**Background**

Small factories and stores move loaded pallets between production, a goods lift and low racking. They want a driverless pallet stacker: a battery truck with forks that fetches, carries and shelves pallets by itself, and that a person can also drive by hand. About 60 a year will be built and serviced by a workshop with plain machines. Wearing parts should therefore be ones the trade keeps.

**Goals**

- Carry 1,200 kg with its centre 600 mm from the fork heels.
- Pick up EUR pallets, 800 x 1,200 mm, from the 800 mm side. Each opening is 227.5 mm wide and 100 mm high.
- Set pallets on shelves up to 2.4 m above the floor. The laden lift should take no more than 30 s.
- Travel at 1 m/s or more with the load low.
- Find its way with nothing laid in the floor, past goods stacked up to 2.1 m high.
- Give a person driving by hand a view of the forks.
- Let one person exchange a spent battery without a hoist, from either side.

**Constraints**

- Pass gates 1,000 mm wide and 2,800 mm high.
- Fit with its pallet into a goods lift 2.4 m deep that carries 2,500 kg in all.
- Run indoors on level concrete with dips of up to 2 mm.
- Use the sites' 24 V chargers.
- Meet ISO 3691-4 for driverless trucks among people.
- Cost matters moderately. This is a middle-priced truck, well below custom-built automation.

## Design

**What the pallet and the building fix**

The load weighs 1,200 x 9.81 = 11.8 kN. The goods lift leaves 1,300 kg for the truck, and the 1,200 mm pallet leaves 1.2 m of length for everything else.

**1. Legs under the forks**

- A counterbalanced truck needs no legs. Its front axle would stand at least 150 mm behind the fork heels, and its centre of mass at best some 600 mm behind that. Balance alone then takes 1,200 x 750 / 600 = 1,500 kg, which is over the limit.
- Legs outside the pallet would steady the truck better, but 800 mm plus two legs of 100 mm fills the 1,000 mm gate.
- So the legs run inside the forks and enter the pallet with them. The forks are 180 wide, 570 across and 85 high when lowered. That leaves 15 mm above them and 15 mm outside each.
- The price is a track of only 390 mm, which governs decision 7.

**2. A two-stage mast with its rams at the sides**

- A single-stage mast needs 2,415 of travel, 298 between carriage rollers, 88 of roller and 83 of base. That is 2,884 mm, too tall for the gate.
- Two stages keep the outer rails at 1,862. Two rams lift the inner mast by 1,350, and two chains over its sheaves lift the carriage twice as far, to 2,785 at the fork tops.
- One central ram would need a rod of 57 and would stand in the driver's view. Two rods of 40 stand in front of the rails, and a clear polycarbonate guard covers the gap.
- The load's centre is 688 mm from the chains, so the load puts 11.8 x 688 / 298 / 2 = 13.6 kN on each carriage roller. The inner mast's own rollers bear more, an estimated 15.9 kN. All are rated 70 kN static.
- Each inner rail is a 121 x 50 mast channel of 89 cm³. It bends under 15.9 kN x 338 mm = 5.4 kN m, or 60 MPa.

**3. Oil pressure and speed**

- With estimated masses of 138 kg for the carriage and 162 kg for the inner mast, the rams must hold (2 x 1,338 + 162) x 9.81 = 27.8 kN. On 2,513 mm² of rod that is 11.1 MPa, and an estimated 12.6 with friction. The relief valve opens at 14.5 MPa.
- The pack's 8 l/min over 2,513 mm² gives 53 mm/s, so the forks rise at 106 mm/s.
- A fully extended ram is 3,063 mm long from base plate to head. Even a plain rod of 40 over that whole length, pinned at both ends, would buckle only at about 28 kN, and the barrel is stiffer. A ram carries 18 kN at most.
- Each ram has its own burst valve, so a broken pipe cannot drop the load.
- Each chain carries 6.6 kN and breaks at 48.9 kN.

**4. Forks and legs in 85 mm of height**

- Each fork is a bent S355 channel, 10 thick. Alone it would bear about 195 MPa at the heel. Two bars of 12 x 40 inside it bring that to about 100 MPa.
- Foot bar and legs are cut from one 40 mm plate, so no weld lies at the leg roots. With the load centred, a root bears 7.4 kN x 685 mm / (128 x 40² / 6) = 148 MPa. With the pallet 100 mm off centre it bears about 210 MPa.
- Each leg has two polyurethane rollers rated 900 kg.

**5. One driven and steered wheel**

- Two side-by-side drive wheels could steer by their difference in speed, but the rollers in the legs cannot swivel and would be dragged sideways. One steered wheel lets the truck turn about the rollers' line.
- Traction: 4.1 N m x 24.5 x 0.94 = 94 N m, or about 820 N at the 230 mm wheel. Rolling resistance at 2% of 2,274 kg is 446 N.
- Steering: turning the wheel on the spot takes about 0.6 x 5.1 kN x 75 / 4 = 57 N m. The servo gives 0.95 x 50 x 5 x 0.8 = 190 N m through a planetary reducer and a ring gear.
- A crossed-roller slewing bearing carries the unit under a 15 mm shelf. The shelf is screwed and dowelled in, not welded, so the bearing seat and servo pilot milled in one set-up keep their distance.
- A sprung castor on each side steadies the drive end. It can rise 10 mm before it props the truck rigidly. Dips, an off-centre pallet and tyre wear take up to 8.2 mm. With a rise of only 3 mm the castor would take grip from the drive wheel, the only one that brakes.
- The motor, brake and encoder leads cross the steering axis in a free bow between two clamps, so steering does not pull them.

**6. A battery that rolls out sideways**

The 192 kg battery lies between drive compartment and mast, on six rollers between guides. At 3% rolling resistance it moves with about 57 N. A drop-in gate behind each side door holds it.

**7. Seeing, slowing and stopping**

- A navigation laser scanner stands on a post. Its hood starts at 2,391 mm, above the goods.
- A safety scanner on the front of the skirt watches the way ahead of the drive end.
- Two switches on the mast confirm that the forks are under 270 mm. Without both signals the truck is held to 0.3 m/s. Cornering then takes at most 0.3² / (2 x 1.25 x 9.81) = 0.004 g.
- In manual driving the brake is released only while the tiller stands between 15° and 68° from upright. A hinged button on its end protects a driver who is pinned.

**How the pieces are made at 60 a year**

- Chassis, mast parts and carriage: plate cut by laser or plasma, bent and welded in jigs. This needs no stamping dies.
- Rails and bars: sawn from stock.
- Rams, pins and gears: turned, with the gears hobbed.
- Drive cover: ABS vacuum-formed over one tool, with sides that lean in to release it.
- Tiller shells, lead clamps and scanner guard: nylon printed from powder, because injection moulds would not pay.
- Bought: gearbox, motor, brake, slewing bearing, wheels, mast rollers, chains, hydraulic pack, battery, controllers and sensors.

**Order of assembly**

1. Weld and paint the chassis, masts and carriage.
2. Fit the drive shelf, battery rollers, load rollers and castors.
3. Hang the slewing bearing and wheel drive under the shelf. Add the motor, brake and servo from above.
4. Bolt on the outer mast with its rams. Lower in the inner mast with the carriage, then join rods and chains.
5. Fit pump, panel, computers, leads and tiller.
6. Add guard, post with navigation scanner, and console.
7. Roll in the battery. Fit doors, skirt, safety scanner, cover and lid.

For service, the drive cover comes off forward. Shims above the castors come out as the drive tyre wears.

**Check against the brief**

Two changes required below before release are not yet in the model: the support castors at the mast foot, and the means to detect people across the whole way ahead when driving forks first.

- 1,200 kg at 600 mm: met for lifting force, with 12.6 MPa against the relief valve's 14.5. Met for static strength, with 210 MPa at the leg root against the 345 at which 40 mm S355 yields. Fatigue at the welds of the fork heels and legs is not shown, and has to be worked out before release. Track pressure under the mast rollers is estimated at 650 MPa on unhardened channel, so wear is to be tested.
- EUR pallet: met, with 15 mm to spare.
- Shelf at 2.4 m: met. The pallet's underside reaches 2,685. The legs need free floor under the shelf, or a pallet there that they can enter.
- Lift time: met by calculation, about 23 s to a fork height of 2.5 m.
- Travel speed: met drive end first, at 1.3 m/s. Missed forks first in automatic, at 0.3 m/s, because the safety scanner does not look that way. Only a sensor in each fork tip guards people there. Before release, people must be detected across the whole way ahead, with a pallet on the forks too. Which sensors can see past the pallet, and where they can stand, has to be worked out. Is 0.3 m/s forks first enough for the buyer?
- Gate: met. The truck is 866 wide over monitor and castor bulge, and 2,473 high.
- Goods lift: met for depth, about 2,095 with the pallet. The weight budget was 950 kg, but the parts add up to about 1,074 kg. With the load that is 2,274 kg, still under 2,500. To be confirmed on the scales.
- Finding its way: scanner height met, accuracy to be tested. The raised mast hides part of the view backwards. How much the scanner must still see to hold its place at a shelf has to be worked out before release.
- Driving by hand and view of the forks: provided, to be tested with drivers.
- Battery exchange: the battery rolls out on either side without a hoist, but it needs a roller trolley of the same height. The lid and a door with three screws come off first. Whether one person manages it is to be tested.
- Floor dips: met by calculation, with 10 mm of castor rise against 8.2. If the drive wheel and one leg stand in dips at the same time, the castor on that side needs 2 + 2 x 315 / 390 = 3.6 mm. A pallet 100 mm off centre also bends one leg an estimated 4.4 mm more than the other, which takes another 4.4 x 315 / 390 = 3.6 mm. The tyre wears 1 mm between shims. The castors' springs then take 2 x 3 x 95 = 570 N from the drive wheel, which keeps about 4.5 of its 5.1 kN. The price is that the truck can lean further. The legs' bending and the grip left on the drive wheel are to be measured.
- 24 V: met for voltage, with a lead-acid battery of 24 V and 210 Ah. Do the sites' chargers suit its connector and charging current? The buyer has to say.
- ISO 3691-4: missed until people are detected forks first and the truck's lean is caught; then to be tested. The narrow track is the weak spot. With a full load raised and 100 mm off centre, the truck would tip at an estimated 0.046 g sideways if the castors rose only 3 mm. The other 7 mm of their rise can take 7 / 315 = 0.022 g of that, which leaves 0.024 g. Before release, a support castor on each side of the mast foot, clear of the floor even over dips with that load lowered, must catch the lean; its reach within the gate's width has to be worked out for the tilt test of ISO 22915.
- Trade parts: met for wheels, bearings, seals and chains.
- Plain machines: enough for sawing, bending, welding, turning and milling. Profile cutting, hobbing, vacuum forming and powder printing have to be ordered from outside.
- Price: not costed. Parts and working hours at 60 a year have to be added up and set against middle-priced trucks.

design.py (build123d, millimetres) builds the pieces and their assembly, and ends with product, the parts list, where each made piece names the folder of its shop programs. Its other words: bodies: what moves as one, the first standing still; joins: how the copies of a body hold; joints: a tree, each at 0 in the pose drawn; stops: copies that meet at the end of a range; loops: pins that close a linkage; couples: gears, screws, belts and cables; followers: pushed along until they touch; rolls: how it runs on the floor; springs: their two ends; cables: drawn only; order: each copy with the way it comes from, and how far; show: about six seconds of the product at work; along: threaded on before the wire is fixed; carries: the load of its use; yearly: how many are made in a year; spec: the ratings, loads, sizes and flows of such a product; drives: what moves each axis; tools: tool points with their payload; unit: two parts of one bought reducer or screw. Part 1 of 6:

FILE: design.py
"""Laser-guided pallet stacker, 1,200 kg. x to the right, y toward the fork tips, z up; the drive wheel steers about x = y = 0."""

import functools
import math

from build123d import *


# Lift
STROKE = 1350  # of the rams; the forks travel twice as far, to 2,785 above the floor
RAISED = 36  # how far the rams stand out as drawn

# Cut edges that a hand meets are ground off by this much, at 45 degrees, before the coat
EDGE_BREAK = 0.4

# Chassis
HALF_W, FRONT_Y, CORNER_R = 400, -170, 90
SILL_Z, TRAY_Z, SEAM_Z, LID_Z, FRAME_TOP, CHEEK_TOP = 62, 146, 255, 682, 700, 788
SEAM_Y, CHEEK_Y, MAST_BACK = 145, 416, 557
SKIN, PLATE, SEAM = 6, 8, 1.5  # outer plates, inner plates, gap between panels
FRAME_OUT = HALF_W - SKIN
FRAME_IN, FRAME_Y = FRAME_OUT - PLATE, 75
BAY_Y0, BAY_Y1, BAY_SILL, BAY_TOP = SEAM_Y + PLATE, 348, 140, 648  # battery bay
BAY_Y = (BAY_Y0 + BAY_Y1) / 2
FLOOR_Z, FLOOR_T, GUIDE_TOP, BATTERY_Z = 110, 4, 180, 148  # the bay's floor is a channel, whose flanges guide the battery
BED_XS, BED_D, BED_L, BED_SPINDLE = [140 * (k - 2.5) for k in range(6)], 25, 180, 8  # the rollers on which it stands
GATE_T, GATE_Z0, GATE_TOP, GATE_PLAY, BUFFER_T = 6, 120, 220, 0.3, 4  # a gate drops in at each of its ends
BULKHEAD_TOP, REAR_WALL, CHEEK_IN = 745, 4, 314
FOOT_HALF, FOOT_Y1, FOOT_Z, FOOT_T, FOOT_CORNER_R = 410, 565, 28, 40, 2
FOOT_TOP = FOOT_Z + FOOT_T
RIB_X, RIB_T = 200, 10
SHELF_HALF, SHELF_Y, SHELF_BACK, SHELF_T, SLEW_RECESS = 212, -161.5, SEAM_Y - 2, 15, 3
LEDGE_IN, LEDGE_END, LEDGE_Y, LEDGE_T, LEDGE_PROUD = 170, 60, 118, 20, 5  # the drive shelf is bolted and dowelled on two ledges
LEDGE_SCREWS, LEDGE_DOWEL, SHELF_DOWEL = [(185, -125), (185, 50), (85, 130)], (185, 100), 10
STAY_T, COVER_STAY_SCREWS, LEAD_STAY_SCREWS = 6, [(-14, -132), (14, -132)], [(-175, -20), (-175, 20)]
SKIRT_Z, NOTCH_X = 60, 250
SKIRT_BEVEL = (8, 60)  # height and slope; the turned-in lower edge is a ground bevel
COVER_SCREWS, SKIRT_SCREWS = [(95, 300), (95, 577)], [(130, 176), (130, 224)]  # (y, z)
DOOR_SCREWS, DOOR_SINK = [(200, 664), (385, 664), (385, 180)], 13.5
GROMMETS, GROMMET_HOLE = [(-300, 712), (200, 712)], 40  # (x, z)
SKIRT_LEAD_HOLE, WALL_LEAD_HOLE, POST_LEAD_HOLE, CONSOLE_LEAD_HOLE = 24, 16, 16, 12  # each with a grommet
LEADS_X, HEIGHT_LEAD, SWITCH_LEAD, RIB_LEAD = 236, (60, 90), (-112, 90), (125, 312)
PIPE_D, PIPE_Z, FEED_X, FEED_Y, FEED_Z, PIPE_WAY = 10, 114, 144, 104, 95, 26  # the feed pipe is bent first, and lifted into its notches from below
FITTING_FLATS, FITTING_L, FITTING_STUD, BURST_VALVE_L, SPANNER_ROOM = 19, 30, 11, 38, 35  # the spanner's head sweeps 23 about each nut

# Legs, load rollers and castors
TRACK = 390
LEG_IN, LEG_BAR_W, LEG_BAR_H, LEG_TIP = 48, 16, 50, 1332  # LEG_IN: from the leg's middle to a bar
LEG_Z, LEG_MITRE, LEG_WELD_GAP = 22, 15, 2
LEG_ROOT_R, LEG_SHOULDER, LEG_LAP = 25, 880, 1100  # the legs grow out of the foot bar; from the shoulder on, the bars lap on a tongue
ROLLER_D, ROLLER_W, ROLLER_YS, AXLE_D = 82, 90, (1198, 1302), 20
# The laden leg turns up by 1 between its axles, so the first one stands that much higher and both rollers bear: 300 and 440 kg, and 750 at most with the raised pallet 100 off centre.
ROLLER_RISE, ROLLER_BEARING, ROLLER_SPACER = 1, (AXLE_D, 47, 14), (21, 25)  # the spacer lies between the inner rings
ROLLER_AXLES = [(y, ROLLER_D / 2 + rise) for y, rise in zip(ROLLER_YS, (ROLLER_RISE, 0))]
AXLE_SHIM, AXLE_SHIMS = 1.2, 2  # on each side; added or left out to suit the welded gap, which may be 3 off either way
CASTOR_X, CASTOR_Y, CASTOR_H, CASTOR_D, CASTOR_TRAIL = 315, -10, 140, 100, 38
CASTOR_TOP, CASTOR_HOLES, CASTOR_WINDOW = (110, 135), (80, 105), 95
# Each castor's wheel rides on a sprung rocker and bears 1.2 kN as it stands. It drops 10 and rises 10, and then props the leaning truck rigidly.
# Dips, a pallet 100 off centre and tyre wear take 8.2 of the rise. The laden drive tyre keeps 5.1 kN, and 4.5 in a dip of 3.
ROCKER_Y, ROCKER_RANGE, ROCKER_STOP_R, ROCKER_STOP = -30, (-8.5, 8.5), 30, 10
CASTOR_COIL, COIL_X, COIL_Y, COIL_Z0, COIL_Z1 = (24, 35), 46, 25, 56, 118  # two springs of 73 N/mm, 72 long when free
CASTOR_SHIMS, SHIM_T = 2, 1  # taken out as the drive tyre wears, to keep each wheel 10 from its stop
BLISTER_Y0, BLISTER_Y1, BLISTER_Z0, BLISTER_Z1, BLISTER_OUT = -80, 76, 50, 128, 18
BLISTER_SCREWS = [(-30, 104), (26, 104)]

# Drive and steering, all under the cover
WHEEL_D, WHEEL_W, WHEEL_PCD, HUB_X = 230, 75, 80, 22
HELICAL_RATIO, BEVEL_RATIO, BEVEL_X = 3.5, 7, 72
GEARBOX_TOP, GEARBOX_SPIGOT = 278, 80
MODULE, RING_TEETH, PINION_TEETH, GEAR_W, BACKLASH = 3, 85, 17, 30, 0.15
SLEW_D, SLEW_OD, SLEW_B, SLEW_PITCH, SLEW_PCI, SLEW_PCO, SLEW_N, SLEW_SEAT = 115, 240, 28, 178, 139, 217, 12, 164
SLEW_RECESS_D = SLEW_OD + 0.12  # its play takes 0.06 of the gears' 0.3 of backlash
SLEW_Z = GEARBOX_TOP + GEAR_W + 2
SLEW_TOP = SLEW_Z + SLEW_B
SHELF_Z = SLEW_TOP - SLEW_RECESS
SHELF_TOP = SHELF_Z + SHELF_T
SLEW_TURN = 5  # angle of the outer ring's first screw
ADAPTER_D, ADAPTER_H, ADAPTER_RIM, MOTOR_SPIGOT, MOTOR_PCD = 200, 37, 20, 100, 180
MOTOR_Z, MOTOR_D, MOTOR_L, MOTOR_SHAFT = SLEW_TOP + ADAPTER_H, 150, 196, 20
BRAKE_OD, BRAKE_L, BRAKE_PCD, BRAKE_DISC, BRAKE_PLATE, BRAKE_GAP, BRAKE_HUB = 128, 48.4, 112, 9, 7, 0.2, 34
BRAKE_Z = MOTOR_Z + MOTOR_L
ENCODER_PLATE_T = 5
ENCODER_Z = BRAKE_Z + BRAKE_L + ENCODER_PLATE_T
ENCODER_H, ENCODER_HUB = 24, 13
# The drive unit's leads cross the steering axis in a free bow, from a clamp on the unit down into one on a stay. The bow is 287 long, and its ends are
# 186 to 247 apart from lock to lock, so that no lead is pulled, or bent under a radius of 65.
CLAMP_X, CLAMP_L, CLAMP_HALF, CLAMP_H, CLAMP_CAP, CLAMP_SCREW = 66, 16, 32, 30, 8, 26
HANGER_X, HANGER_Z, HANGER_H, LEAD_BOW = -158, 532, 10, 100
PHASE_D, PHASE_YS, SIGNAL_D, SIGNAL_Y = 8, (9, 0, -9), 5, 17
LEAD_Z = ENCODER_Z + CLAMP_H
SERVO_ANGLE, SERVO_PCD, SERVO_PILOT, SERVO_SHAFT = 215, 86, 50, 20
SERVO_RATIO, SERVO_ROTOR, SERVO_SPINDLE, SERVO_GAP = 50, (36, 122, 172), 10, 0.5  # the reducer's ratio; the rotor's diameter, from z, to z; its shaft; the air gap
SERVO_R = MODULE * (RING_TEETH + PINION_TEETH) / 2
STOP_R, STOP_ANGLE, STOP_PIN, CENTRE_SWITCH_Y = 130, 98, 12, 130
KEY_W, KEYWAY_R = 6, 12.8  # parallel keys DIN 6885 in shafts of 20

# Drive cover and battery lid
COVER_WALL, COVER_TAPER = 3.5, 1.5  # the sides lean in toward the front to leave the tool
COVER_BACK = SEAM_Y - SEAM / 2
COVER_HALF = FRAME_OUT + COVER_WALL + 2
COVER_SHOULDER_R, COVER_EDGE_R, COVER_BROW_R = 165, 32, 66
COVER_TOP, COVER_SLOPE, COVER_WAIST = 776, 8, 420
TILLER_Y, DECK_Z = -37, 790
BOSS_R, BOSS_DRAFT, BOSS_SPREAD = 72, 22, 24
SCOOP_X, SCOOP_Y, SCOOP_R, SCOOP_Z, SCOOP_DRAFT = 222, -45, 58, 737, 63
CREASE_X, CREASE_Y, CREASE_DEPTH, CREASE_R = 188, 40, 2, 10
TOP_SCREW_X, TOP_SCREW_Y, COVER_LUG_T = 262, 112, 4
U_Z, U_R, U_SPREAD, RELIEF_DEPTH, RELIEF_FLANK = 490, 84, 9, 5, [(26, 6), (18, 4), (10, 7)]  # flank: slope and run
V_Z, V_R, V_SPREAD, DIMPLE_R = 503, 43, 19, 7
LID_HALF, LID_T, LID_SIDE = FRAME_OUT + 0.5, 2, 5
LID_LINE = [(SEAM_Y + 1, 766), (192, 792), (255, 792), (338, 766)]
LID_TAIL, GRIP_Y, GRIP_Z = (CHEEK_Y - SEAM, 723), 268, 716

# Tiller
BRACKET_HALF, BRACKET_Z0, BRACKET_TOP, BRACKET_T = 118, 592, 716, 12
BRACKET_SCREWS = [(s * x, z) for s in (-1, 1) for x, z in ((80, 612), (50, 682))]
DASH_T, DASH_Z, DASH_PCD, HOUSING_PCD = 6, 783, 74, 108
STEM_D, STEM_BORE, STEM_NECK, STEM_Z0, STEM_BEARING = 35, 20, 42, 682, (35, 62, 14)
COLLAR_D, COLLAR_Z0, COLLAR_Z1, SWIVEL_STOP_R = 124, 793, 821, 52
PIVOT_Z, PIVOT_D, YOKE_R, YOKE_T, PITCH_RANGE, PITCH_STOP_R = 875, 16, 48, 12, 80, 36
ARM_HUB_R, ARM_HUB_T, TILLER_PIN, SPRING_PIN = 46, 10, 10, 8
SPRING_PIN_HOLE, ARM_PIN_PLAY, YOKE_PIN_PLAY = SPRING_PIN + 0.03, 0.3, 1  # a slip fit, and the play to each circlip
YOKE_SPIGOT, PIVOT_ROOM, PIVOT_SHIM = 2, 2, 1.5  # the cheeks are welded against the collar's spigot; a shim picked to suit fills the room under the pivot's circlip
ARM_HALF, ARM_DEPTH, ARM_T, ARM_WEB_Z, ARM_TOP = 46, 60, 3, 922, 1205
YOKE_IN = ARM_HALF + 1.4
ARM_SCREWS = [(x, z) for x in (-35, 35) for z in (942, 1019, 1096)]
GAS_LOW, GAS_HIGH, GAS_BODY, GAS_END = (-22, -34), (10, 132), 82, 16  # eyes from the pivot
PITCH_SWITCH, DRIVE_ZONE, SWITCH_HOLE, SPACER_TUBE = (0, 23), (15, 68), 10, (8.4, 12)  # outside the drive zone the brake falls
HEAD_HALF, HEAD_Y0, HEAD_Y1, HEAD_Z0, HEAD_Z1, HEAD_SPLIT, SHELL_WALL = 52, -88, 4, 1142, 1343, -56, 2.8
# A hand loop from the grip round to the wing: x, y, z, heading, half height, half depth
LOOP_ROWS = [(40, -60, 1319, 0, 15, 15), (90, -60, 1319, 0, 15, 15), (138, -60, 1319, -5, 15, 15.5), (176, -60, 1302, -45, 16, 16), (193, -60, 1265, -90, 16.5, 16.5),
             (185, -60, 1228, -122, 17, 17), (159, -59, 1202, -150, 23, 19), (121, -56, 1195, -172, 34, 25), (80, -51, 1193, -180, 43, 31), (40, -46, 1193, -180, 47, 37)]
SHELL_SCREWS, HEAD_SCREWS = [(-137, 1196), (137, 1196)], [(-24, 1180), (24, 1180)]
GRIP_SCREWS = [(-100, 1319), (100, 1319)]  # from behind
ARM_LEAD, ARM_LEAD_HOLE = (20, -48), 12
THROTTLE_Y, THROTTLE_Z, THROTTLE_W = -28, 1321, 27
THROTTLE_SOCKET, THROTTLE_SEAT = 16, 57  # from the middle: the floor of the stem's socket, the screw's seat
MODULE_HALF, MODULE_Y0, MODULE_Y1, MODULE_Z0, MODULE_Z1 = 38, -76, -6, 1225, 1335
HEAD_KEYS = [(-20, 1250), (20, 1250), (0, 1285)]  # lift, lower, horn
# The belly button is a flap, hinged at its front edge: a level push has a lever of 30 or more at every pitch of the drive zone, and presses the plunger 3 of its 5.
BELLY_H, BELLY_HINGE, BELLY_SWING, BELLY_TRAVEL, BELLY_PIN, BELLY_PIN_L = 60, (-77, 1350), 8, 5, 4, 60
BELLY_POST_HALF, BELLY_POST_Y, BELLY_POST_TOP, BELLY_PLINTH = 16, -70, 1372, 11
STOP_BUTTON, KEY_SWITCH, PANEL_HOLE = (-85, 112), (0, 115), 22.3

# Mast
RAIL_D, RAIL_W, RAIL_WALL = 121, 50, 16  # rolled mast channel of 89 cm3, with one wall thickness all round
RAIL_Y0 = MAST_BACK - RAIL_D
RAIL_Y = MAST_BACK - RAIL_D / 2
OUTER_X, INNER_X, CARRIAGE_X = 310, 255, 200  # the back of each stage
BASE_T, BASE_Y0, MAST_BOLTS = 15, 356, [(x, y) for x in (-150, 150) for y in (475, 530)]
BASE_TOP = FOOT_TOP + BASE_T
OUTER_TOP, HEAD_Z, HEAD_H, HEAD_T, HEAD_BAR_HALF, HEAD_BAR_Y0, HEAD_BAR_Y1, HEAD_BAR_T = 1862, 1832, 66, 25, 340, 369, 492, 10
ROD_PAD = (60, 40, 36)  # behind the head bar, between each rod and the head plate
HEAD_PLATE_Z = HEAD_Z + ROD_PAD[2]
INNER_Z0 = BASE_TOP + RAISED
MAST_ROLLER, TYRE_W, STUB_COLLAR, STUB_SHOULDER, STUB_SPIGOT, STUB_BEVEL = (45, 88.4, 25), 32, 56, 5.5, 40, 6
SIDE_ROLLER, SIDE_PLAY, ROLLER_SHIM, ROLLER_HEAD_T, ROLLER_SCREWS = (12, 26, 20), 0.3, 1, 5, [(0, -18), (0, 18)]  # runs on the rail's web; the shim sets its play
INNER_ROLLER_ZS, CARRIAGE_ROLLER_ZS = (165, 503), (202, 500)  # the rated load puts 15.9 kN on a roller, and 650 MPa on its track
LOW_TIE_Y, LOW_TIE_Z0, LOW_TIE_H, LOW_TIE_T = 342, 727, 70, 10
EAR_T, EAR_BOLTS = 12, [(372, 738), (372, 770)]
TIE_Y, TIE_Z0, TIE_H, TIE_T, TIE_R, TIE_CHAMFER, TIE_END = 305, 1587, 68, 12, 15, 75, 520
TIE_PLATE_Z, TIE_PLATE_T, TIE_CABLE_Y = 1592, 25, 335
GUARD_HALF, GUARD_Y, GUARD_T, GUARD_Z0, GUARD_Z1, GUARD_SCREW_X, GUARD_SCREW_ZS = 275, 353, 4, 800, 1550, 258, (1000, 1403)
GUARD_HOLE = 6.5  # lets the sheet grow with heat
# Two switches see the inner mast's tie only while the forks are under 270, so one that fails slows the truck
HEIGHT_SWITCH_XS, HEIGHT_SWITCH_Z, HEIGHT_SWITCH_Y, HEIGHT_SWITCH_L, SWITCH_POST_Y = [SWITCH_LEAD[0] + dx for dx in (-18, 18)], 204, RAIL_Y0 - 3, 45, 421
PLACARD = (-85, 205, 1153, 1353)

# Rams and chains
RAM_X, RAM_Y, BARREL_D, BARREL_WALL, ROD_D = 258, 392, 60, 5, 40
RAM_BASE_H, SLEEVE_Z, SLEEVE_D, SLEEVE_H, SLEEVE_SOCKET = 60, 1700, 70, 58, 10
WELD_LAND, WELD_GROOVE = 1, 5  # a bevel of 51 degrees, backed by the spigot: the barrel's whole wall is welded, and bears 33 MPa at the top stop
GLAND_THREAD, GLAND_PITCH, GLAND_NOSE, GLAND_HEAD, SEAL_Z, WIPER_Z = 56, 2, 34, 32, 8, 24
GLAND_COLLAR, COLLAR_L, O_RING, O_RING_Z, O_GROOVE = 60, 12, (55, 3), -6.5, (55.3, 4)  # ISO 3601 groove, which squeezes the ring by 22%
WIPER_D, WIPER_W, WIPER_H, WIPER_MOUTH = 48, 4, 7, 46  # open groove for a snap-in lip wiper 40 x 48 x 4/7, whose lip stands free in the mouth
ROD_LEAD_IN, PISTON_SOCKET, OIL_HOLE = (4, 30), 6, 5  # length and angle of the seals' lead-in, ISO 5597; the socket centres the piston on the rod
GLAND_Z, BLEED_Z = SLEEVE_Z + SLEEVE_H, 18
ROD_Z0, PISTON_H = GLAND_Z - GLAND_NOSE - STROKE + RAISED, 40
CHAIN_X, CHAIN_D, CHAIN_W, CHAIN_PITCH, LINK_T = 131, 15, 20.2, 15.875, 2.44  # leaf chain BL534, ISO 4347: breaks at 48.9 kN and carries 6.6
SHEAVE_X, SHEAVE_Y, SHEAVE_Z, SHEAVE_R, SHEAVE_W, SHEAVE_BEARING, LUG_T = 123, 475, 1796, 62, 54, (25, 62, 17), 10
SHEAVE_RIM, SHEAVE_SHIM, SHEAVE_PLAY = 69, 2, 1  # the rim runs 3 under the head plate, which keeps chain and lead in their grooves
SENSOR_LEAD_X, SENSOR_LEAD_D, SENSOR_GLAND = 105, 5, 12  # the forks' sensor lead runs in line between two glands, at which it is taken up with the chains
ANCHOR_D, ANCHOR_H, ANCHOR_STUD, ANCHOR_PIN_Z, ANCHOR_SLOT, ANCHOR_FLOOR = 26, 30, 64, 22, 5.2, 13  # a clevis for BL534, ISO 4347
ANCHOR_PIN, ANCHOR_SET = 6, 18  # each anchor stands off its plate between two nuts, by which the chain is taken up

# Carriage and forks; the forks fit the EUR pallet, 800 x 1,200
FORK_L, FORK_W, FORK_H, FORK_T, FORK_R, FORK_Y = 1150, 180, 60, 10, 10, 625
FORMING_GRADE = "S355MC to EN 10149-2"
FORK_TOP = 85 + 2 * RAISED
NOSE_L, NOSE_ANGLE, NOSE_R, NOSE_RIM_T, NOSE_RIM_H = 155, 21, 45, 5, 34
NOSE_Y = FORK_Y + FORK_L - NOSE_L
HEEL_T, HEEL_H, HEEL_L, HEEL_MITRE, TONGUE_W, TONGUE_L = 12, 40, 480, 45, 120, 40  # a bar inside each flange; the web's tongue goes through the carriage plate
HEEL_IN = FORK_W / 2 - FORK_T - HEEL_T
CONDUIT_D, CONDUIT_WALL, CONDUIT_DOWN = 8, 1, 16  # guards the tip sensor's lead, in the fork's inner corner
CARRIAGE_HALF, CARRIAGE_PLATE_T, CARRIAGE_T, CARRIAGE_TOP, CHAIN_BAR_Z = 395, 30, 20, 560, 300
HOOP_T, HOOP_R, HOOP_Y0, HOOP_W, HOOP_Z0, HOOP_TOP, HOOP_BOLT_ZS = 8, 64, 590, 40, 138, 640, (160, 495)
PALLET_SWITCH_Z, SPLITTER = FORK_TOP + 25, (SENSOR_LEAD_X, 230, 32, 100, 24)  # the sensor looks at the pallet's deck, which stands 44 above the forks

# Post, scanners, console and lamp
POST_HALF, POST_TOP, POST_TUBE, POST_BOLTS = 80, 2243, (120, 40, 3), [(-45, 1638), (45, 1638)]
POST_Y = TIE_Y - PLATE
NAV_Y, NAV_SCREWS, NAV_PLATE = 269, [(x, y) for x in (-42, 42) for y in (229, 283)], (72, 150, 360)
NAV_SOCKET, NAV_PLUG_D, NAV_PLUG_L, NAV_ELBOW = (63, 17, 14), 15, 42, (16, 36)  # a socket on each flank, clear of the rising mast
RADIO, RADIO_SCREWS = (-128, -62, 2006, 2126, 30), [(-71, 2026), (-71, 2106)]
EYE_X, EYE_Y, EYE_R, EYE_Z0, EYE_WINDOW, EYE_TOP, EYE_SCREW, EYE_CABLE_Z = -58, 45, 57, 60, (112, 146), 157, (45, 128), 90  # floor scanner
EYE_BODY, EYE_HEAD, EYE_H = 80, 66, 84  # the scanner inside its guard
CONSOLE_X0, CONSOLE_X1, CONSOLE_Z0, CONSOLE_Z1, CONSOLE_Y0, CONSOLE_Y1, CONSOLE_T = -416, -172, 938, 1218, 266, 342, 2
CONSOLE_SCREWS, CONSOLE_BOLTS = [(-404, 993), (-184, 993), (-184, 1161)], [(-370, 1040), (-370, 1120)]
MONITOR, MONITOR_SCREWS = (-448, -262, 1052, 1203), [(-385, 1128), (-315, 1128)]
MONITOR_LEADS, MONITOR_PLUG_L, COUPLER = [(-345, 246), (-300, 246)], 26, (-335, 380, 768)
KEYPAD, KEYPAD_SCREWS = (-274, -192, 1004, 1187), [(-230, 1025), (-230, 1165)]
CONSOLE_GLAND, CONSOLE_LEADS, CONSOLE_BRACKET_T, CONSOLE_CAP = (-314, 300), (-372, -202), 6, 24
LAMP_X, LAMP_Y, LAMP_Z, LAMP_TOP, LAMP_T, LAMP_SCREW, LAMP_BOLTS = -280, 349, 1724, 1787, 4, 42, [(410, 1600), (410, 1638)]

# Electrics and hydraulic pack. A unit: x, z of its middle, width, height, depth
PANEL, PANEL_T = (-382, -125, 362, 686), 10
PANEL_SCREWS = [(x, z) for x in (-368, -139) for z in (373, 675)]
TRACTION_UNIT, STEERING_UNIT, CONTACTOR, FUSE = (-315, 472, 120, 165, 62), (-190, 595, 100, 130, 42), (-345, 615, 60, 104, 75), (-282, 615, 44, 104, 75)
BOARD, BOARD_T, BOARD_LIFT = (-190, 450, 100, 120), 1.6, 8
# No two of the board's sockets are alike, so no plug fits another. The six outputs share one, and the two stop relays another. From the board's middle:
BOARD_OUTPUTS = {name: (38.5, 10.16 * (2.5 - k)) for k, name in enumerate(("contactor", "brake", "pump", "valve", "lamp", "horn"))}
BOARD_INPUTS = {"supply": (-28, 51), "stops": (26, 51), "tiller": (-42, 28), "can": (-42, 4), "swivel": (-42, -14), "centre": (-42, -32)}
RACK_X0, RACK_X1, RACK_Y, RACK_TOP, RACK_T, RACK_SCREWS = 125, 335, -68, 650, 5, [(145, -42), (195, -42)]
COMPUTER, SAFETY_UNIT, CONVERTER = (230, 447, 200, 140, 52), (180, 583, 100, 115, 50), (282, 583, 75, 115, 38)
HORN, BATTERY_SOCKET, PLUG_L, PLUG_PITCH = (20, 250, 66, 96, 34), (-116, 695, 108, 98, 34), 76, 34
PACK_X, PACK_Y, PACK_X0, PACK_X1, PACK_Z0, PACK_Z1, PACK_BOLT = 295, 55, 222, 362, 440, 505, 41
PACK_BRACKET, PACK_SCREWS = (196, 385, 434, 512), [(x, z) for x in (208, 374) for z in (445, 500)]
BATTERY_HALF, BATTERY_W, BATTERY_H, BATTERY_RIM = FRAME_IN - GATE_T - BUFFER_T, 184, 480, 45
WIRE_ENCODER_SCREWS, TEE_SCREWS = [(-48, 520), (48, 520)], [(-14, 424), (14, 424)]
TEE_HALF, TEE_Y0, TEE_Y, TEE_Y1, TEE_H = 24, 395, 408, 431, 46

# Standard parts
SEAT_PRESS = 0.02  # the seat of a ball bearing, a bush or a pressed pin is this much under its outside (N7)
PITCH = {3: 0.5, 4: 0.7, 5: 0.8, 6: 1, 8: 1.25, 10: 1.5, 12: 1.75, 16: 2}
CLEAR = {3: 3.4, 4: 4.5, 5: 5.5, 6: 6.6, 8: 9, 10: 11, 12: 13.5, 16: 17.5}
CAP_HEAD = {3: (5.5, 2.5), 4: (7, 3), 5: (8.5, 4), 6: (10, 5), 8: (13, 6), 10: (16, 8), 12: (18, 10)}  # ISO 4762: diameter, key
BUTTON_HEAD = {4: (7.6, 2.2, 2.5), 5: (9.5, 2.75, 3), 6: (10.5, 3.3, 4), 8: (14, 4.4, 5)}  # ISO 7380: diameter, height, key
HEX_HEAD = {8: (13, 5.3), 10: (16, 6.4), 12: (18, 7.5), 16: (24, 10)}  # ISO 4017: across flats, height
SUNK_HEAD = {5: (11.2, 3, 1.9), 6: (13.44, 4, 2.2), 10: (22.4, 6, 4.4)}  # ISO 10642: diameter, key, its depth
SMALL_WASHER, WASHER = (5.3, 10, 1), (6.4, 12, 1.6)  # ISO 7089 M5 and M6, under screws that bear on plastics
CIRCLIP = {8: (0.8, 7.6, 0.9, 3.2, 1.5), 16: (1, 15.2, 1.1, 3.7, 2.2), 25: (1.2, 23.9, 1.3, 4.4, 3), 35: (1.5, 33, 1.6, 5.6, 3.9)}  # DIN 471: thickness, groove, slot, lug, back

X, Y, Z = Vector(1, 0, 0), Vector(0, 1, 0), Vector(0, 0, 1)
CUT = Mode.SUBTRACT
SIDES = (-1, 1)


def tan(angle):
    return math.tan(math.radians(angle))


def tight(diameter):
    return round(diameter - SEAT_PRESS, 2)


def polar(radius, angle):
    return radius * math.cos(math.radians(angle)), radius * math.sin(math.radians(angle))


def circle_of(diameter, count, first=0):
    return [polar(diameter / 2, first + 360 * k / count) for k in range(count)]


def mirrored(points):
    """The right half of an outline, followed by its left half."""
    return [*points, *[(-x, y) for x, y in reversed(points)]]


def side(x):
    """Places a plate drawn in (y, z), with its thickness from x toward +x."""
    return Plane((x, 0, 0), Y, X).location


def sides(inner, thickness):
    """The left and the right place of such a plate."""
    return [side(-inner - thickness), side(inner)]


def cross(y):
    """Places a plate drawn in (x, z), with its thickness from y toward the front."""
    return Plane((0, y, 0), X, -Y).location


def facing(at, way):
    """Places a round piece at a point, with its z along way."""
    return Plane(Vector(at), Y if abs(Vector(way).X) > 0.9 else X, way).location


def rect(x0, x1, y0, y1, radius=0, mode=Mode.ADD):
    with Locations(((x0 + x1) / 2, (y0 + y1) / 2)):
        if radius:
            RectangleRounded(abs(x1 - x0), abs(y1 - y0), radius, mode=mode)
        else:
            Rectangle(abs(x1 - x0), abs(y1 - y0), mode=mode)


def outline(points, radii=None, mode=Mode.ADD):
    """A polygon in the open sketch; radii: {index of a corner: radius}."""
    add(rounded(points, radii or {}), mode=mode)


def rounded(points, radii):
    face = Face(Wire.make_polygon([Vector(*p) for p in points]))
    if face.normal_at().Z < 0:
        face = Face(Wire.make_polygon([Vector(*p) for p in reversed(points)]))
    for index, radius in radii.items():
        face = face.fillet_2d(radius, [face.vertices().sort_by_distance(Vector(*points[index]))[0]])
    return face


def holes(points, diameter):
    with Locations(*points):
        Circle(diameter / 2, mode=CUT)


def stop_slot(radius, first, last, pin):
    """An arc in which a pin runs free from one angle to the other, and no further."""
    short = math.degrees(0.5 / radius)
    SlotArc(Edge.make_three_point_arc(*[polar(radius, a) for a in (first + short, (first + last) / 2, last - short)]), pin + 1, mode=CUT)


def folded(points, thickness, radius):
    """The section of a bent sheet: points run along one face, the metal lies to their left, radius is inside the bends."""
    line = [Vector(*p) for p in points]
    ways = [(b - a).normalized() for a, b in zip(line, line[1:])]
    lefts = [Z.cross(w) for w in ways]
    other = [p + (a + b) * (thickness / (1 + a.dot(b))) for p, a, b in zip(line, [lefts[0], *lefts], [*lefts, lefts[-1]])]
    radii = {}
    for k in range(1, len(line) - 1):
        outside = ways[k - 1].cross(ways[k]).Z > 0
        radii[k], radii[2 * len(line) - 1 - k] = (radius + thickness, radius) if outside else (radius, radius + thickness)
    return rounded([(p.X, p.Y) for p in line + other[::-1]], radii)


def spin(points, radii=None, mode=Mode.ADD, at=Location()):
    """Revolves a half section of (radius, z) points about z, in the open part."""
    add(at * Solid.revolve(Plane.XZ * rounded(points, radii or {}), 360, Axis.Z), mode=mode)


def block(x0, x1, y0, y1, z0, z1, radius=0, mode=Mode.ADD):
    """A box in the open part; radius rounds all its edges."""
    box = Solid.make_box(x1 - x0, y1 - y0, z1 - z0, Plane((x0, y0, z0)))
    add(box.fillet(radius, box.edges()) if radius else box, mode=mode)


def boss(points, way, diameter, length, mode=Mode.ADD):
    add([Solid.make_cylinder(diameter / 2, length, Plane(Vector(*p), z_dir=way)) for p in points], mode=mode)


def drill(points, way, diameter, depth):
    boss(points, way, diameter, depth, CUT)


def blind(points, way, diameter, depth):
    """Holes that end in the drill's point."""
    for p in points:
        spin([(0, 0), (diameter / 2, 0), (diameter / 2, depth), (0, depth + 0.3 * diameter)], mode=CUT, at=facing(p, way))


def tap(points, way, size, depth):
    """Blind tapped holes, drilled three pitches deeper."""
    drill(points, way, size, depth)
    drill(points, way, size - PITCH[size], depth + 3 * PITCH[size])


def hexagon(flats, z0, z1, mode=Mode.ADD, at=Location()):
    add(at * Pos(0, 0, z0) * Solid.extrude(rounded(circle_of(flats / math.cos(math.pi / 6), 6), {}), Z * (z1 - z0)), mode=mode)


def level(points, z):
    return [(x, y, z) for x, y in points]


def cut_edges(blank, way, where=None):
    """The square edges of the blank's outermost faces toward way, without those of its round holes; where picks among them."""
    faces = blank.faces()
    outermost = faces.filter_by(GeomType.PLANE).filter_by(lambda face: face.normal_at().dot(way) > 0.99999).group_by(Axis((0, 0, 0), way))[-1]
    square = lambda edge: any(edge in face.edges() and abs(face.normal_at(edge @ 0.5).dot(way)) < 0.1 for face in faces)
    return [edge for face in outermost for edge in face.edges() if not edge.is_closed and (not where or where(edge)) and square(edge)]


def broken(blank, *ways, where=None):
    """The blank with its cut edges broken on the faces toward these ways."""
    with BuildPart() as piece:
        add(blank)
        chamfer([edge for way in ways for edge in cut_edges(piece.part, way, where)], EDGE_BREAK)
    return piece.part


# ---------------------------------------------------------------- Standard parts

@functools.cache
def make_cap_screw(size, length):
    head, key = CAP_HEAD[size]
    with BuildPart() as screw:
        spin([(0, -length), (0.4 * size, -length), (size / 2, 0.1 * size - length), (size / 2, 0), (head / 2, 0), (head / 2, 0.9 * size), (head / 2 - 0.1 * size, size), (0, size)])
        hexagon(key, size / 2, size, CUT)
    return screw.part


@functools.cache
def make_button_screw(size, length):
    head, high, key = BUTTON_HEAD[size]
    with BuildPart() as screw:
        spin([(0, -length), (0.4 * size, -length), (size / 2, 0.1 * size - length), (size / 2, 0), (head / 2, 0), (head / 2, 0.15 * high), (0.4 * head, 0.65 * high), (0.24 * head, high), (0, high)])
        hexagon(key, 0.4 * high, high, CUT)
    return screw.part


@functools.cache
def make_hex_bolt(size, length):
    flats, high = HEX_HEAD[size]
    with BuildPart() as bolt:
        hexagon(flats, 0, high)
        spin([(0, -length), (size / 2 - 0.6, -length), (size / 2, 0.6 - length), (size / 2, 0), (0, 0)])
    return bolt.part


def make_countersunk_screw(size, length):
    head, key, deep = SUNK_HEAD[size]
    with BuildPart() as screw:
        spin([(0, -length), (0.4 * size, -length), (size / 2, 0.1 * size - length), (size / 2, (size - head) / 2), (head / 2, 0), (0, 0)])
        hexagon(key, -deep, 0, CUT)
    return screw.part


def make_set_screw(size, length):
    with BuildPart() as screw:
        spin([(0, -length), (0.4 * size, -length), (size / 2, 0.1 * size - length), (size / 2, 0), (0, 0)])
        hexagon(size / 2, -size / 2, 0, CUT)
    return screw.part


@functools.cache
def make_tapping_screw(length):
    with BuildPart() as screw:  # pan head, 4.2
        spin([(0, -length), (0.4, -length), (2.1, 3.4 - length), (2.1, 0), (4, 0), (4, 2), (2.6, 3.5), (0, 3.5)])
        block(-2, 2, -0.4, 0.4, 1.8, 3.5, mode=CUT)
        block(-0.4, 0.4, -2, 2, 1.8, 3.5, mode=CUT)
    return screw.part


@functools.cache
def make_nut(size, flats, high):
    with BuildPart() as nut:
        hexagon(flats, 0, high)
        drill([(0, 0, 0)], Z, size, high)
    return nut.part


@functools.cache
def make_ring(bore, outside, high):
    """Washers, shims, sealing rings and plain sleeves."""
    with BuildPart() as ring:
        spin([(bore / 2, 0), (outside / 2, 0), (outside / 2, high), (bore / 2, high)])
    return ring.part


@functools.cache
def make_dowel(diameter, length):
    edge = 0.1 * diameter
    with BuildPart() as pin:
        spin([(0, 0), (diameter / 2 - edge, 0), (diameter / 2, edge), (diameter / 2, length - edge), (diameter / 2 - edge, length), (0, length)])
    return pin.part


def make_o_ring(bore, cord):
    with BuildPart() as ring:
        Torus((bore + cord) / 2, cord / 2)
    return ring.part


def make_split_pin():
    with BuildPart() as pin:  # opened behind a pin of 6, which lies along x
        boss([(0, 0, -3.6)], Z, 1.4, 7.4)
        add(Solid.make_torus(1, 0.35, Plane.YZ.shift_origin((0, 0, 4.6))))
        for s in SIDES:
            boss([(0, 0.2 * s, -3.4)], Vector(0, *polar(1, 60 * s - 90)), 0.7, 5)
    return pin.part


def make_spring_pin(diameter, length):
    r = diameter / 2 + 0.02  # it springs against its hole
    with BuildPart() as pin:
        spin([(0.8 * r, 0), (0.9 * r, 0), (r, 0.5), (r, length - 0.5), (0.9 * r, length), (0.8 * r, length)])
        block(0, diameter, -0.25, 0.25, 0, length, mode=CUT)
    return pin.part


@functools.cache
def make_circlip(shaft):
    thickness, groove, _, lug, back = CIRCLIP[shaft]
    with BuildPart() as ring:
        with BuildSketch():
            with Locations((0, 0.2 * back)):
                Circle(groove / 2 + 0.8 * back)
            rect(-1.4 * lug, 1.4 * lug, -groove / 2 - lug, 0)
            Circle(groove / 2 + lug, mode=Mode.INTERSECT)
            Circle(groove / 2, mode=CUT)
            rect(-0.45 * lug, 0.45 * lug, -groove, 0, mode=CUT)
            holes([(s * 0.92 * lug, -math.sqrt((groove / 2 + 0.55 * lug) ** 2 - (0.92 * lug) ** 2)) for s in SIDES], 0.42 * lug)
        extrude(amount=thickness)
    return ring.part


def race(bore, outside):
    return bore / 2 + 0.16 * (outside - bore)


@functools.cache
def make_inner_ring(bore, outside, width):
    r = race(bore, outside)
    with BuildPart() as ring:
        spin([(bore / 2, 0.6), (bore / 2 + 0.6, 0), (r, 0), (r, 0.35 * width), (r + 1.5, width / 2), (r, 0.65 * width), (r, width), (bore / 2 + 0.6, width), (bore / 2, width - 0.6)])
    return ring.part


@functools.cache
def make_outer_ring(bore, outside, width):
    """With its balls and seals."""
    r, lip = race(bore, outside) + 0.04, outside / 2 - 0.14 * (outside - bore)
    with BuildPart() as ring:
        spin([(r, 0.4), (lip, 0.4), (lip, 0), (outside / 2 - 0.6, 0), (outside / 2, 0.6), (outside / 2, width - 0.6), (outside / 2 - 0.6, width), (lip, width), (lip, width - 0.4),
              (r, width - 0.4), (r, 0.65 * width), (r + 1.5, width / 2), (r, 0.35 * width)])
    return ring.part


@functools.cache
def make_key(length):
    """Stands along z in a shaft of 20, toward +x."""
    with BuildPart() as key:
        with BuildSketch(Plane.YZ.offset(6.5)):
            SlotOverall(length, KEY_W, rotation=90)
        extrude(amount=KEY_W)
    return key.part


@functools.cache
def make_proximity_switch(size, length):
    """A threaded barrel with its sensing face at z = 0."""
    with BuildPart() as switch:
        spin([(0, -length), (0.3 * size, -length), (size / 2, 2 - length), (size / 2, -0.5), (size / 2 - 0.5, 0), (0, 0)])
    return switch.part


@functools.cache
def make_standoff(size, flats, length, stud):
    with BuildPart() as post:
        hexagon(flats, 0, length)
        boss([(0, 0, 0)], -Z, size, stud)
        drill([(0, 0, length)], -Z, size, min(length - 2, 10))
    return post.part


def make_grommet(bore, hole, wall):
    r = hole / 2
    with BuildPart() as grommet:
        spin([(bore / 2, -2), (r + 2, -2), (r + 2, 0), (r, 0), (r, wall), (r + 1, wall), (r - 0.5, wall + 2), (bore / 2, wall + 2)])
    return grommet.part


def make_cable_gland(thread, flats, lead):
    r = flats / 2 - 0.5
    with BuildPart() as gland:
        hexagon(flats, 0, 20)
        spin([(0, -8), (thread / 2, -8), (thread / 2, 0), (r, 0), (r, 20), (r - 1.5, 25), (0, 25)])
        drill([(0, 0, -8)], Z, lead, 33)
    return gland.part


def make_pipe_fitting():
    with BuildPart() as fitting:  # M14 x 1.5 stud with its own seal, ISO 9974-2, and the union nut for pipe 10, ISO 8434-1
        spin([(0, -FITTING_STUD), (PORT_THREAD / 2, -FITTING_STUD), (PORT_THREAD / 2, 0), (8, 0), (8, FITTING_L), (0, FITTING_L)])
        hexagon(FITTING_FLATS, 0, 8)
        hexagon(FITTING_FLATS, FITTING_L - 16, FITTING_L)
        drill([(0, 0, FITTING_L)], -Z, 7, FITTING_L + FITTING_STUD)
    return fitting.part


def make_burst_valve():
    with BuildPart() as valve:  # screwed straight into a ram's port; its sprung plate is left out
        hexagon(FITTING_FLATS, 0, BURST_VALVE_L)
        boss([(0, 0, 0)], -Z, PORT_THREAD, FITTING_STUD)
        drill([(0, 0, BURST_VALVE_L)], -Z, PORT_THREAD, FITTING_STUD + 2)
        drill([(0, 0, BURST_VALVE_L)], -Z, 7, BURST_VALVE_L + FITTING_STUD)
    return valve.part


# ---------------------------------------------------------------- Chassis

def foot_bar_blank():
    """One plate with both legs, so that no weld lies at their roots: 150 MPa there under the rated load."""
    half = [(LEG_IN + LEG_BAR_W, FOOT_Y1), (LEG_IN + LEG_BAR_W, LEG_SHOULDER), (LEG_IN, LEG_SHOULDER), (LEG_IN, LEG_LAP)]
    leg = [(TRACK / 2 + x, y) for x, y in mirrored(half)]
    corners = mirrored([(FOOT_HALF, CHEEK_Y), (FOOT_HALF, FOOT_Y1), *leg])
    with BuildPart() as bar:
        with BuildSketch():
            outline(corners, {k: LEG_ROOT_R if abs(x) < FOOT_HALF else FOOT_CORNER_R for k, (x, y) in enumerate(corners) if y <= FOOT_Y1})
        extrude(amount=FOOT_T)
        drill(level(MAST_BOLTS, FOOT_T), -Z, 16, FOOT_T)
    return bar.part


def make_foot_bar():
    return broken(foot_bar_blank(), Z, -Z)


def make_leg_bar():
    """Along y, with its underside on z = 0."""
    root, tip = LEG_SHOULDER + LEG_WELD_GAP, LEG_TIP - LEG_BAR_H * tan(LEG_MITRE)
    with BuildPart() as bar:
        with BuildSketch(Plane.YZ):
            outline([(root, 0), (LEG_TIP, 0), (tip, LEG_BAR_H), (root, LEG_BAR_H)])
            holes([(y, z - LEG_Z) for y, z in ROLLER_AXLES], AXLE_D)
        extrude(amount=LEG_BAR_W / 2, both=True)
        drill([(0, y, z - LEG_Z) for y, z in ROLLER_AXLES], Z, 8, LEG_BAR_H)  # set screws
    return bar.part


def side_plate_blank():
    with BuildPart() as plate:
        with BuildSketch():
            outline([(SEAM_Y + SEAM / 2, SILL_Z), (CHEEK_Y, SILL_Z), (CHEEK_Y, FOOT_TOP), (MAST_BACK, FOOT_TOP), (MAST_BACK, CHEEK_TOP), (CHEEK_Y, CHEEK_TOP), (CHEEK_Y, TRAY_Z), (SEAM_Y + SEAM / 2, TRAY_Z)])
        extrude(amount=SKIN)
    return plate.part


def make_side_plate():
    return broken(side_plate_blank(), Z, -Z)


def side_frame_blank():
    with BuildPart() as frame:
        with BuildSketch():
            rect(FRAME_Y, CHEEK_Y, SILL_Z, FRAME_TOP)
            rect(BAY_Y0, BAY_Y1, BAY_SILL, BAY_TOP, 4, CUT)  # the battery rolls out here
            holes(COVER_SCREWS + SKIRT_SCREWS + DOOR_SCREWS, 6)
        extrude(amount=PLATE)
    return frame.part


def at_sill(edge):
    """Of a plate inside the chassis, only the lower edge lies open."""
    return edge.center().Y < SILL_Z + 1


def make_side_frame():
    return broken(side_frame_blank(), Z, -Z, where=at_sill)


def make_cheek_plate(tapped):
    """The front and the back wall of a mast cheek, drawn about its own middle."""
    middle = (CHEEK_IN + FRAME_OUT) / 2
    with BuildPart() as plate:
        with BuildSketch():
            rect(CHEEK_IN - middle, FRAME_OUT - middle, FOOT_TOP, CHEEK_TOP - SKIN)
            if tapped:
                holes([(x - middle, z) for x, z in EAR_BOLTS], 8)
        extrude(amount=PLATE / 2, both=True)
    return plate.part


def make_cheek_front():
    return make_cheek_plate(True)


def make_cheek_back():
    return make_cheek_plate(False)


def make_cheek_cap():
    with BuildPart() as cap:
        with BuildSketch():
            Rectangle(FRAME_OUT - CHEEK_IN, MAST_BACK - CHEEK_Y)
        extrude(amount=SKIN)
    return cap.part


def unit_screws(unit):
    """Two screws hold a narrow unit, four a wide one."""
    x, z, w, h, _ = unit
    return [(x + dx, z + s * (h / 2 - 7)) for s in SIDES for dx in ((0,) if w < 80 else (8 - w / 2, w / 2 - 8))]


def pipe_notch(x):
    rect(x - PIPE_WAY / 2, x + PIPE_WAY / 2, 0, FEED_Z + PIPE_WAY / 2, 10, CUT)


def bulkhead_blank():
    with BuildPart() as wall:
        with BuildSketch():
            outline(mirrored([(FRAME_IN, SILL_Z), (FRAME_IN, BULKHEAD_TOP - 20), (FRAME_IN - 20, BULKHEAD_TOP)]))
            rect(LEADS_X - 20, LEADS_X + 20, SILL_Z + 14, TRAY_Z - 12, 10, CUT)
            pipe_notch(FEED_X)
            holes(GROMMETS, GROMMET_HOLE)
            holes(BRACKET_SCREWS + PACK_SCREWS, 8)
            holes(PANEL_SCREWS, 6)
            holes(unit_screws(BATTERY_SOCKET), 5)
        extrude(amount=PLATE)
    return wall.part


def between_frames(edge):
    """A cross wall's sides are welded to the side frames."""
    return abs(edge.center().X) < FRAME_IN - 1


def make_bulkhead():
    return broken(bulkhead_blank(), Z, -Z, where=between_frames)

def rear_wall_blank():
    with BuildPart() as wall:
        with BuildSketch():
            rect(-FRAME_IN, FRAME_IN, SILL_Z, FRAME_TOP)
            pipe_notch(0)
            holes([HEIGHT_LEAD, SWITCH_LEAD], WALL_LEAD_HOLE)
        extrude(amount=REAR_WALL)
    return wall.part


def make_rear_wall():
    return broken(rear_wall_blank(), Z, -Z, where=between_frames)


BED_Z, GATE_X = BATTERY_Z - BED_D / 2, FRAME_IN - GATE_T


def make_battery_floor():
    slot = BED_SPINDLE + 0.4
    with BuildPart() as floor:
        extrude(Plane.YZ.offset(-FRAME_IN) * folded([(BAY_Y0, GUIDE_TOP), (BAY_Y0, FLOOR_Z), (BAY_Y1, FLOOR_Z), (BAY_Y1, GUIDE_TOP)], FLOOR_T, FLOOR_T), 2 * FRAME_IN, X)
        with BuildSketch(Plane.XZ):
            for x in BED_XS:  # the rollers' spindles drop in here
                rect(x - slot / 2, x + slot / 2, BED_Z - BED_SPINDLE / 2, GUIDE_TOP + 10, 2)
            for s in SIDES:  # and the gates here
                rect(s * (GATE_X - GATE_PLAY), s * FRAME_IN, GATE_Z0, GUIDE_TOP)
        extrude(amount=-BAY_Y1, mode=CUT)
        drill([(s * 280, BAY_Y, FLOOR_Z) for s in SIDES], Z, 20, FLOOR_T)  # drains
    return floor.part


def make_bed_spindle():
    half, collar = (BAY_Y1 - BAY_Y0) / 2 - 0.5, BED_L / 2 - 2
    end = [(BED_SPINDLE / 2, collar - 6), (8, collar - 6), (8, collar), (BED_SPINDLE / 2, collar), (BED_SPINDLE / 2, half), (0, half)]
    with BuildPart() as spindle:  # with its bearings
        spin([*[(r, -z) for r, z in reversed(end)], *end])
    return spindle.part


def make_bed_roller():
    half, r = BED_L / 2, BED_SPINDLE / 2 + 0.1
    with BuildPart() as roller:
        spin([(r, -half), (BED_D / 2, -half), (BED_D / 2, half), (r, half), (r, half - 1.95), (8.05, half - 1.95), (8.05, 1.95 - half), (r, 1.95 - half)], {1: 1.5, 2: 1.5})
    return roller.part


def make_battery_gate():
    """About the bay's middle. It stands in the floor's notches, and the side frame's sill backs it."""
    half = (BAY_Y1 - BAY_Y0) / 2 - GATE_PLAY
    with BuildPart() as gate:
        with BuildSketch():
            outline(mirrored([(half, GATE_Z0), (half, GATE_TOP)]), {1: 15, 2: 15})
            rect(-45, 45, GATE_TOP - 38, GATE_TOP - 12, 10, CUT)
        extrude(amount=GATE_T)
    return gate.part


def make_battery_buffer():
    with BuildPart() as buffer:
        block(-75, 75, BATTERY_Z + 2, BATTERY_Z + 22, -BUFFER_T, 0)
    return buffer.part


def drive_rib_blank():
    with BuildPart() as rib:
        with BuildSketch():
            rect(FRONT_Y + SKIN + PLATE, SEAM_Y, SILL_Z, SHELF_Z - LEDGE_PROUD)
            rect(-135, -50, 190, 300, 25, CUT)  # for leads, and to grease the ring gear
            holes([RIB_LEAD], 16)
            holes(unit_screws(HORN), 5)
        extrude(amount=RIB_T)
    return rib.part


def make_drive_rib():
    return broken(drive_rib_blank(), Z, -Z, where=at_sill)


SERVO_AT = polar(SERVO_R, SERVO_ANGLE)
SERVO_SCREWS = [(SERVO_AT[0] + x, SERVO_AT[1] + y) for x, y in circle_of(SERVO_PCD, 4, SERVO_ANGLE + 45)]
STOP_PINS = [polar(STOP_R, 90 + s * STOP_ANGLE) for s in SIDES]
SHELF_SCREWS, SHELF_DOWELS, SHELF_DOWEL_HOLE = mirrored(LEDGE_SCREWS), mirrored([LEDGE_DOWEL])[::-1], SHELF_DOWEL + 0.03


def make_shelf_ledge():
    """Drawn for the right side about its middle plane; the left one lies the other way up. Both are welded in on one flat jig plate."""
    front = FRONT_Y + SKIN + PLATE
    with BuildPart() as ledge:
        with BuildSketch():
            outline([(LEDGE_IN, front), (RIB_X, front), (RIB_X, SEAM_Y), (LEDGE_END, SEAM_Y), (LEDGE_END, LEDGE_Y), (LEDGE_IN, LEDGE_Y)], {0: 5, 4: 5, 5: 10})
            holes(LEDGE_SCREWS, 10)
            holes([LEDGE_DOWEL], tight(SHELF_DOWEL))
        extrude(amount=LEDGE_T / 2, both=True)
    return ledge.part


def make_drive_shelf():
    with BuildPart() as shelf:
        with BuildSketch():
            outline(mirrored([(SHELF_HALF, SHELF_Y), (SHELF_HALF, SHELF_BACK)]), {0: 10, 3: 10})
            rect(FEED_X - 32, LEDGE_IN - 2, FEED_Y - PIPE_WAY / 2, FEED_Y + PIPE_WAY / 2, 10, CUT)
            holes([(0, 0)], SLEW_PITCH + 8)
            holes(circle_of(SLEW_PCO, SLEW_N, SLEW_TURN), 8)
            holes([SERVO_AT], SERVO_PILOT)
            holes(SERVO_SCREWS + RACK_SCREWS + COVER_STAY_SCREWS + LEAD_STAY_SCREWS, 6)
            holes(SHELF_SCREWS, CLEAR[10])
            holes(SHELF_DOWELS, SHELF_DOWEL_HOLE)
            holes(STOP_PINS, tight(STOP_PIN))
            holes([(0, CENTRE_SWITCH_Y)], 8)
        extrude(amount=SHELF_T)
        drill([(0, 0, 0)], Z, SLEW_RECESS_D, SLEW_RECESS)  # seats and centres the slewing bearing
    return shelf.part


CASTOR_BOLTS = [(a * CASTOR_HOLES[0] / 2, b * CASTOR_HOLES[1] / 2) for a in SIDES for b in SIDES]


def make_castor_plate():
    """Drawn for the right side about its middle plane; the left one lies the other way up."""
    with BuildPart() as plate:
        with BuildSketch():
            rect(RIB_X + RIB_T, FRAME_IN, CASTOR_Y - 70, SEAM_Y)
            rect(LEADS_X - 14, LEADS_X + 14, 100, SEAM_Y + 20, 10, CUT)
            holes([(CASTOR_X + x, CASTOR_Y + y) for x, y in CASTOR_BOLTS], 10)
        extrude(amount=BRACKET_T / 2, both=True)
    return plate.part


EYE_SCREWS = [(EYE_X + s * EYE_SCREW[0], EYE_SCREW[1]) for s in SIDES]


def skirt_bar_blank():
    with BuildPart() as bar:
        with BuildSketch():
            rect(-RIB_X - RIB_T, RIB_X + RIB_T, SILL_Z, 180)
            holes([(EYE_X, EYE_CABLE_Z)], SKIRT_LEAD_HOLE + 6)
            holes(EYE_SCREWS, 6)
        extrude(amount=PLATE)
    return bar.part


def make_skirt_bar():
    return broken(skirt_bar_blank(), Z, -Z, where=at_sill)


def make_cover_stay():
    toe = COVER_STAY_SCREWS[0][1] + 12
    with BuildPart() as stay:
        extrude(Plane.YZ.offset(-25) * folded([(SHELF_Y, V_Z + 15), (SHELF_Y, SHELF_TOP), (toe, SHELF_TOP)], STAY_T, STAY_T), 50, X)
        drill([(0, SHELF_Y, V_Z)], Y, 6, STAY_T)
        drill(level(COVER_STAY_SCREWS, SHELF_TOP), Z, CLEAR[6], STAY_T)
    return stay.part


def make_cover_lug():
    """About its middle; it lies under the cover's top."""
    front = TOP_SCREW_Y - 14
    with BuildPart() as lug:
        extrude(Plane.YZ.offset(-15) * folded([(SEAM_Y, BULKHEAD_TOP - 18), *[(y, cover_top(y) - COVER_WALL) for y in (SEAM_Y, front)]], COVER_LUG_T, COVER_LUG_T), 30, X)
        drill([(0, TOP_SCREW_Y, cover_top(TOP_SCREW_Y))], -TOP_WAY, 6, 10)
    return lug.part


def skirt_blank():
    with BuildPart() as skirt:
        extrude(Pos(0, 0, SKIRT_Z) * folded([(-HALF_W, COVER_BACK), (-HALF_W, FRONT_Y), (HALF_W, FRONT_Y), (HALF_W, COVER_BACK)], SKIN, CORNER_R - SKIN), SEAM_Z - SEAM - SKIRT_Z, Z)
        for s in SIDES:
            block(s * NOTCH_X - 5, s * NOTCH_X + 5, FRONT_Y, FRONT_Y + SKIN, SKIRT_Z, SKIRT_Z + 20, mode=CUT)
        block(-HALF_W, HALF_W, CASTOR_Y - 50, CASTOR_Y + 50, SKIRT_Z, CASTOR_WINDOW, mode=CUT)  # the castors swing through here
        drill([(-HALF_W, y, z) for y, z in SKIRT_SCREWS], X, CLEAR[6], 2 * HALF_W)
        drill([(-HALF_W, y, z) for y, z in BLISTER_SCREWS], X, CLEAR[4], 2 * HALF_W)
        drill([(x, FRONT_Y, z) for x, z in EYE_SCREWS], Y, CLEAR[6], SKIN)
        drill([(EYE_X, FRONT_Y, EYE_CABLE_Z)], Y, SKIRT_LEAD_HOLE, SKIN)
    return skirt.part


def bevelled_skirt():
    high, deep = SKIRT_BEVEL[0], SKIRT_BEVEL[0] / tan(SKIRT_BEVEL[1])
    plan = lambda inset, z: Pos(0, 0, z) * rounded(mirrored([(HALF_W - inset, FRONT_Y + inset), (HALF_W - inset, SEAM_Y)]), {0: CORNER_R - inset, 3: CORNER_R - inset}).outer_wire()
    with BuildPart() as skirt:
        add(skirt_blank())
        add(Solid.make_loft([plan(deep, SKIRT_Z), plan(-deep, SKIRT_Z + 2 * high), plan(-deep, SEAM_Z)], ruled=True), mode=Mode.INTERSECT)
    return skirt.part


def make_skirt():
    return broken(bevelled_skirt(), Z, -Z, Y)


BLISTER_Y = (BLISTER_Y0 + BLISTER_Y1) / 2
BLISTER_PILOT = BLISTER_SCREWS[1][0] - BLISTER_Y
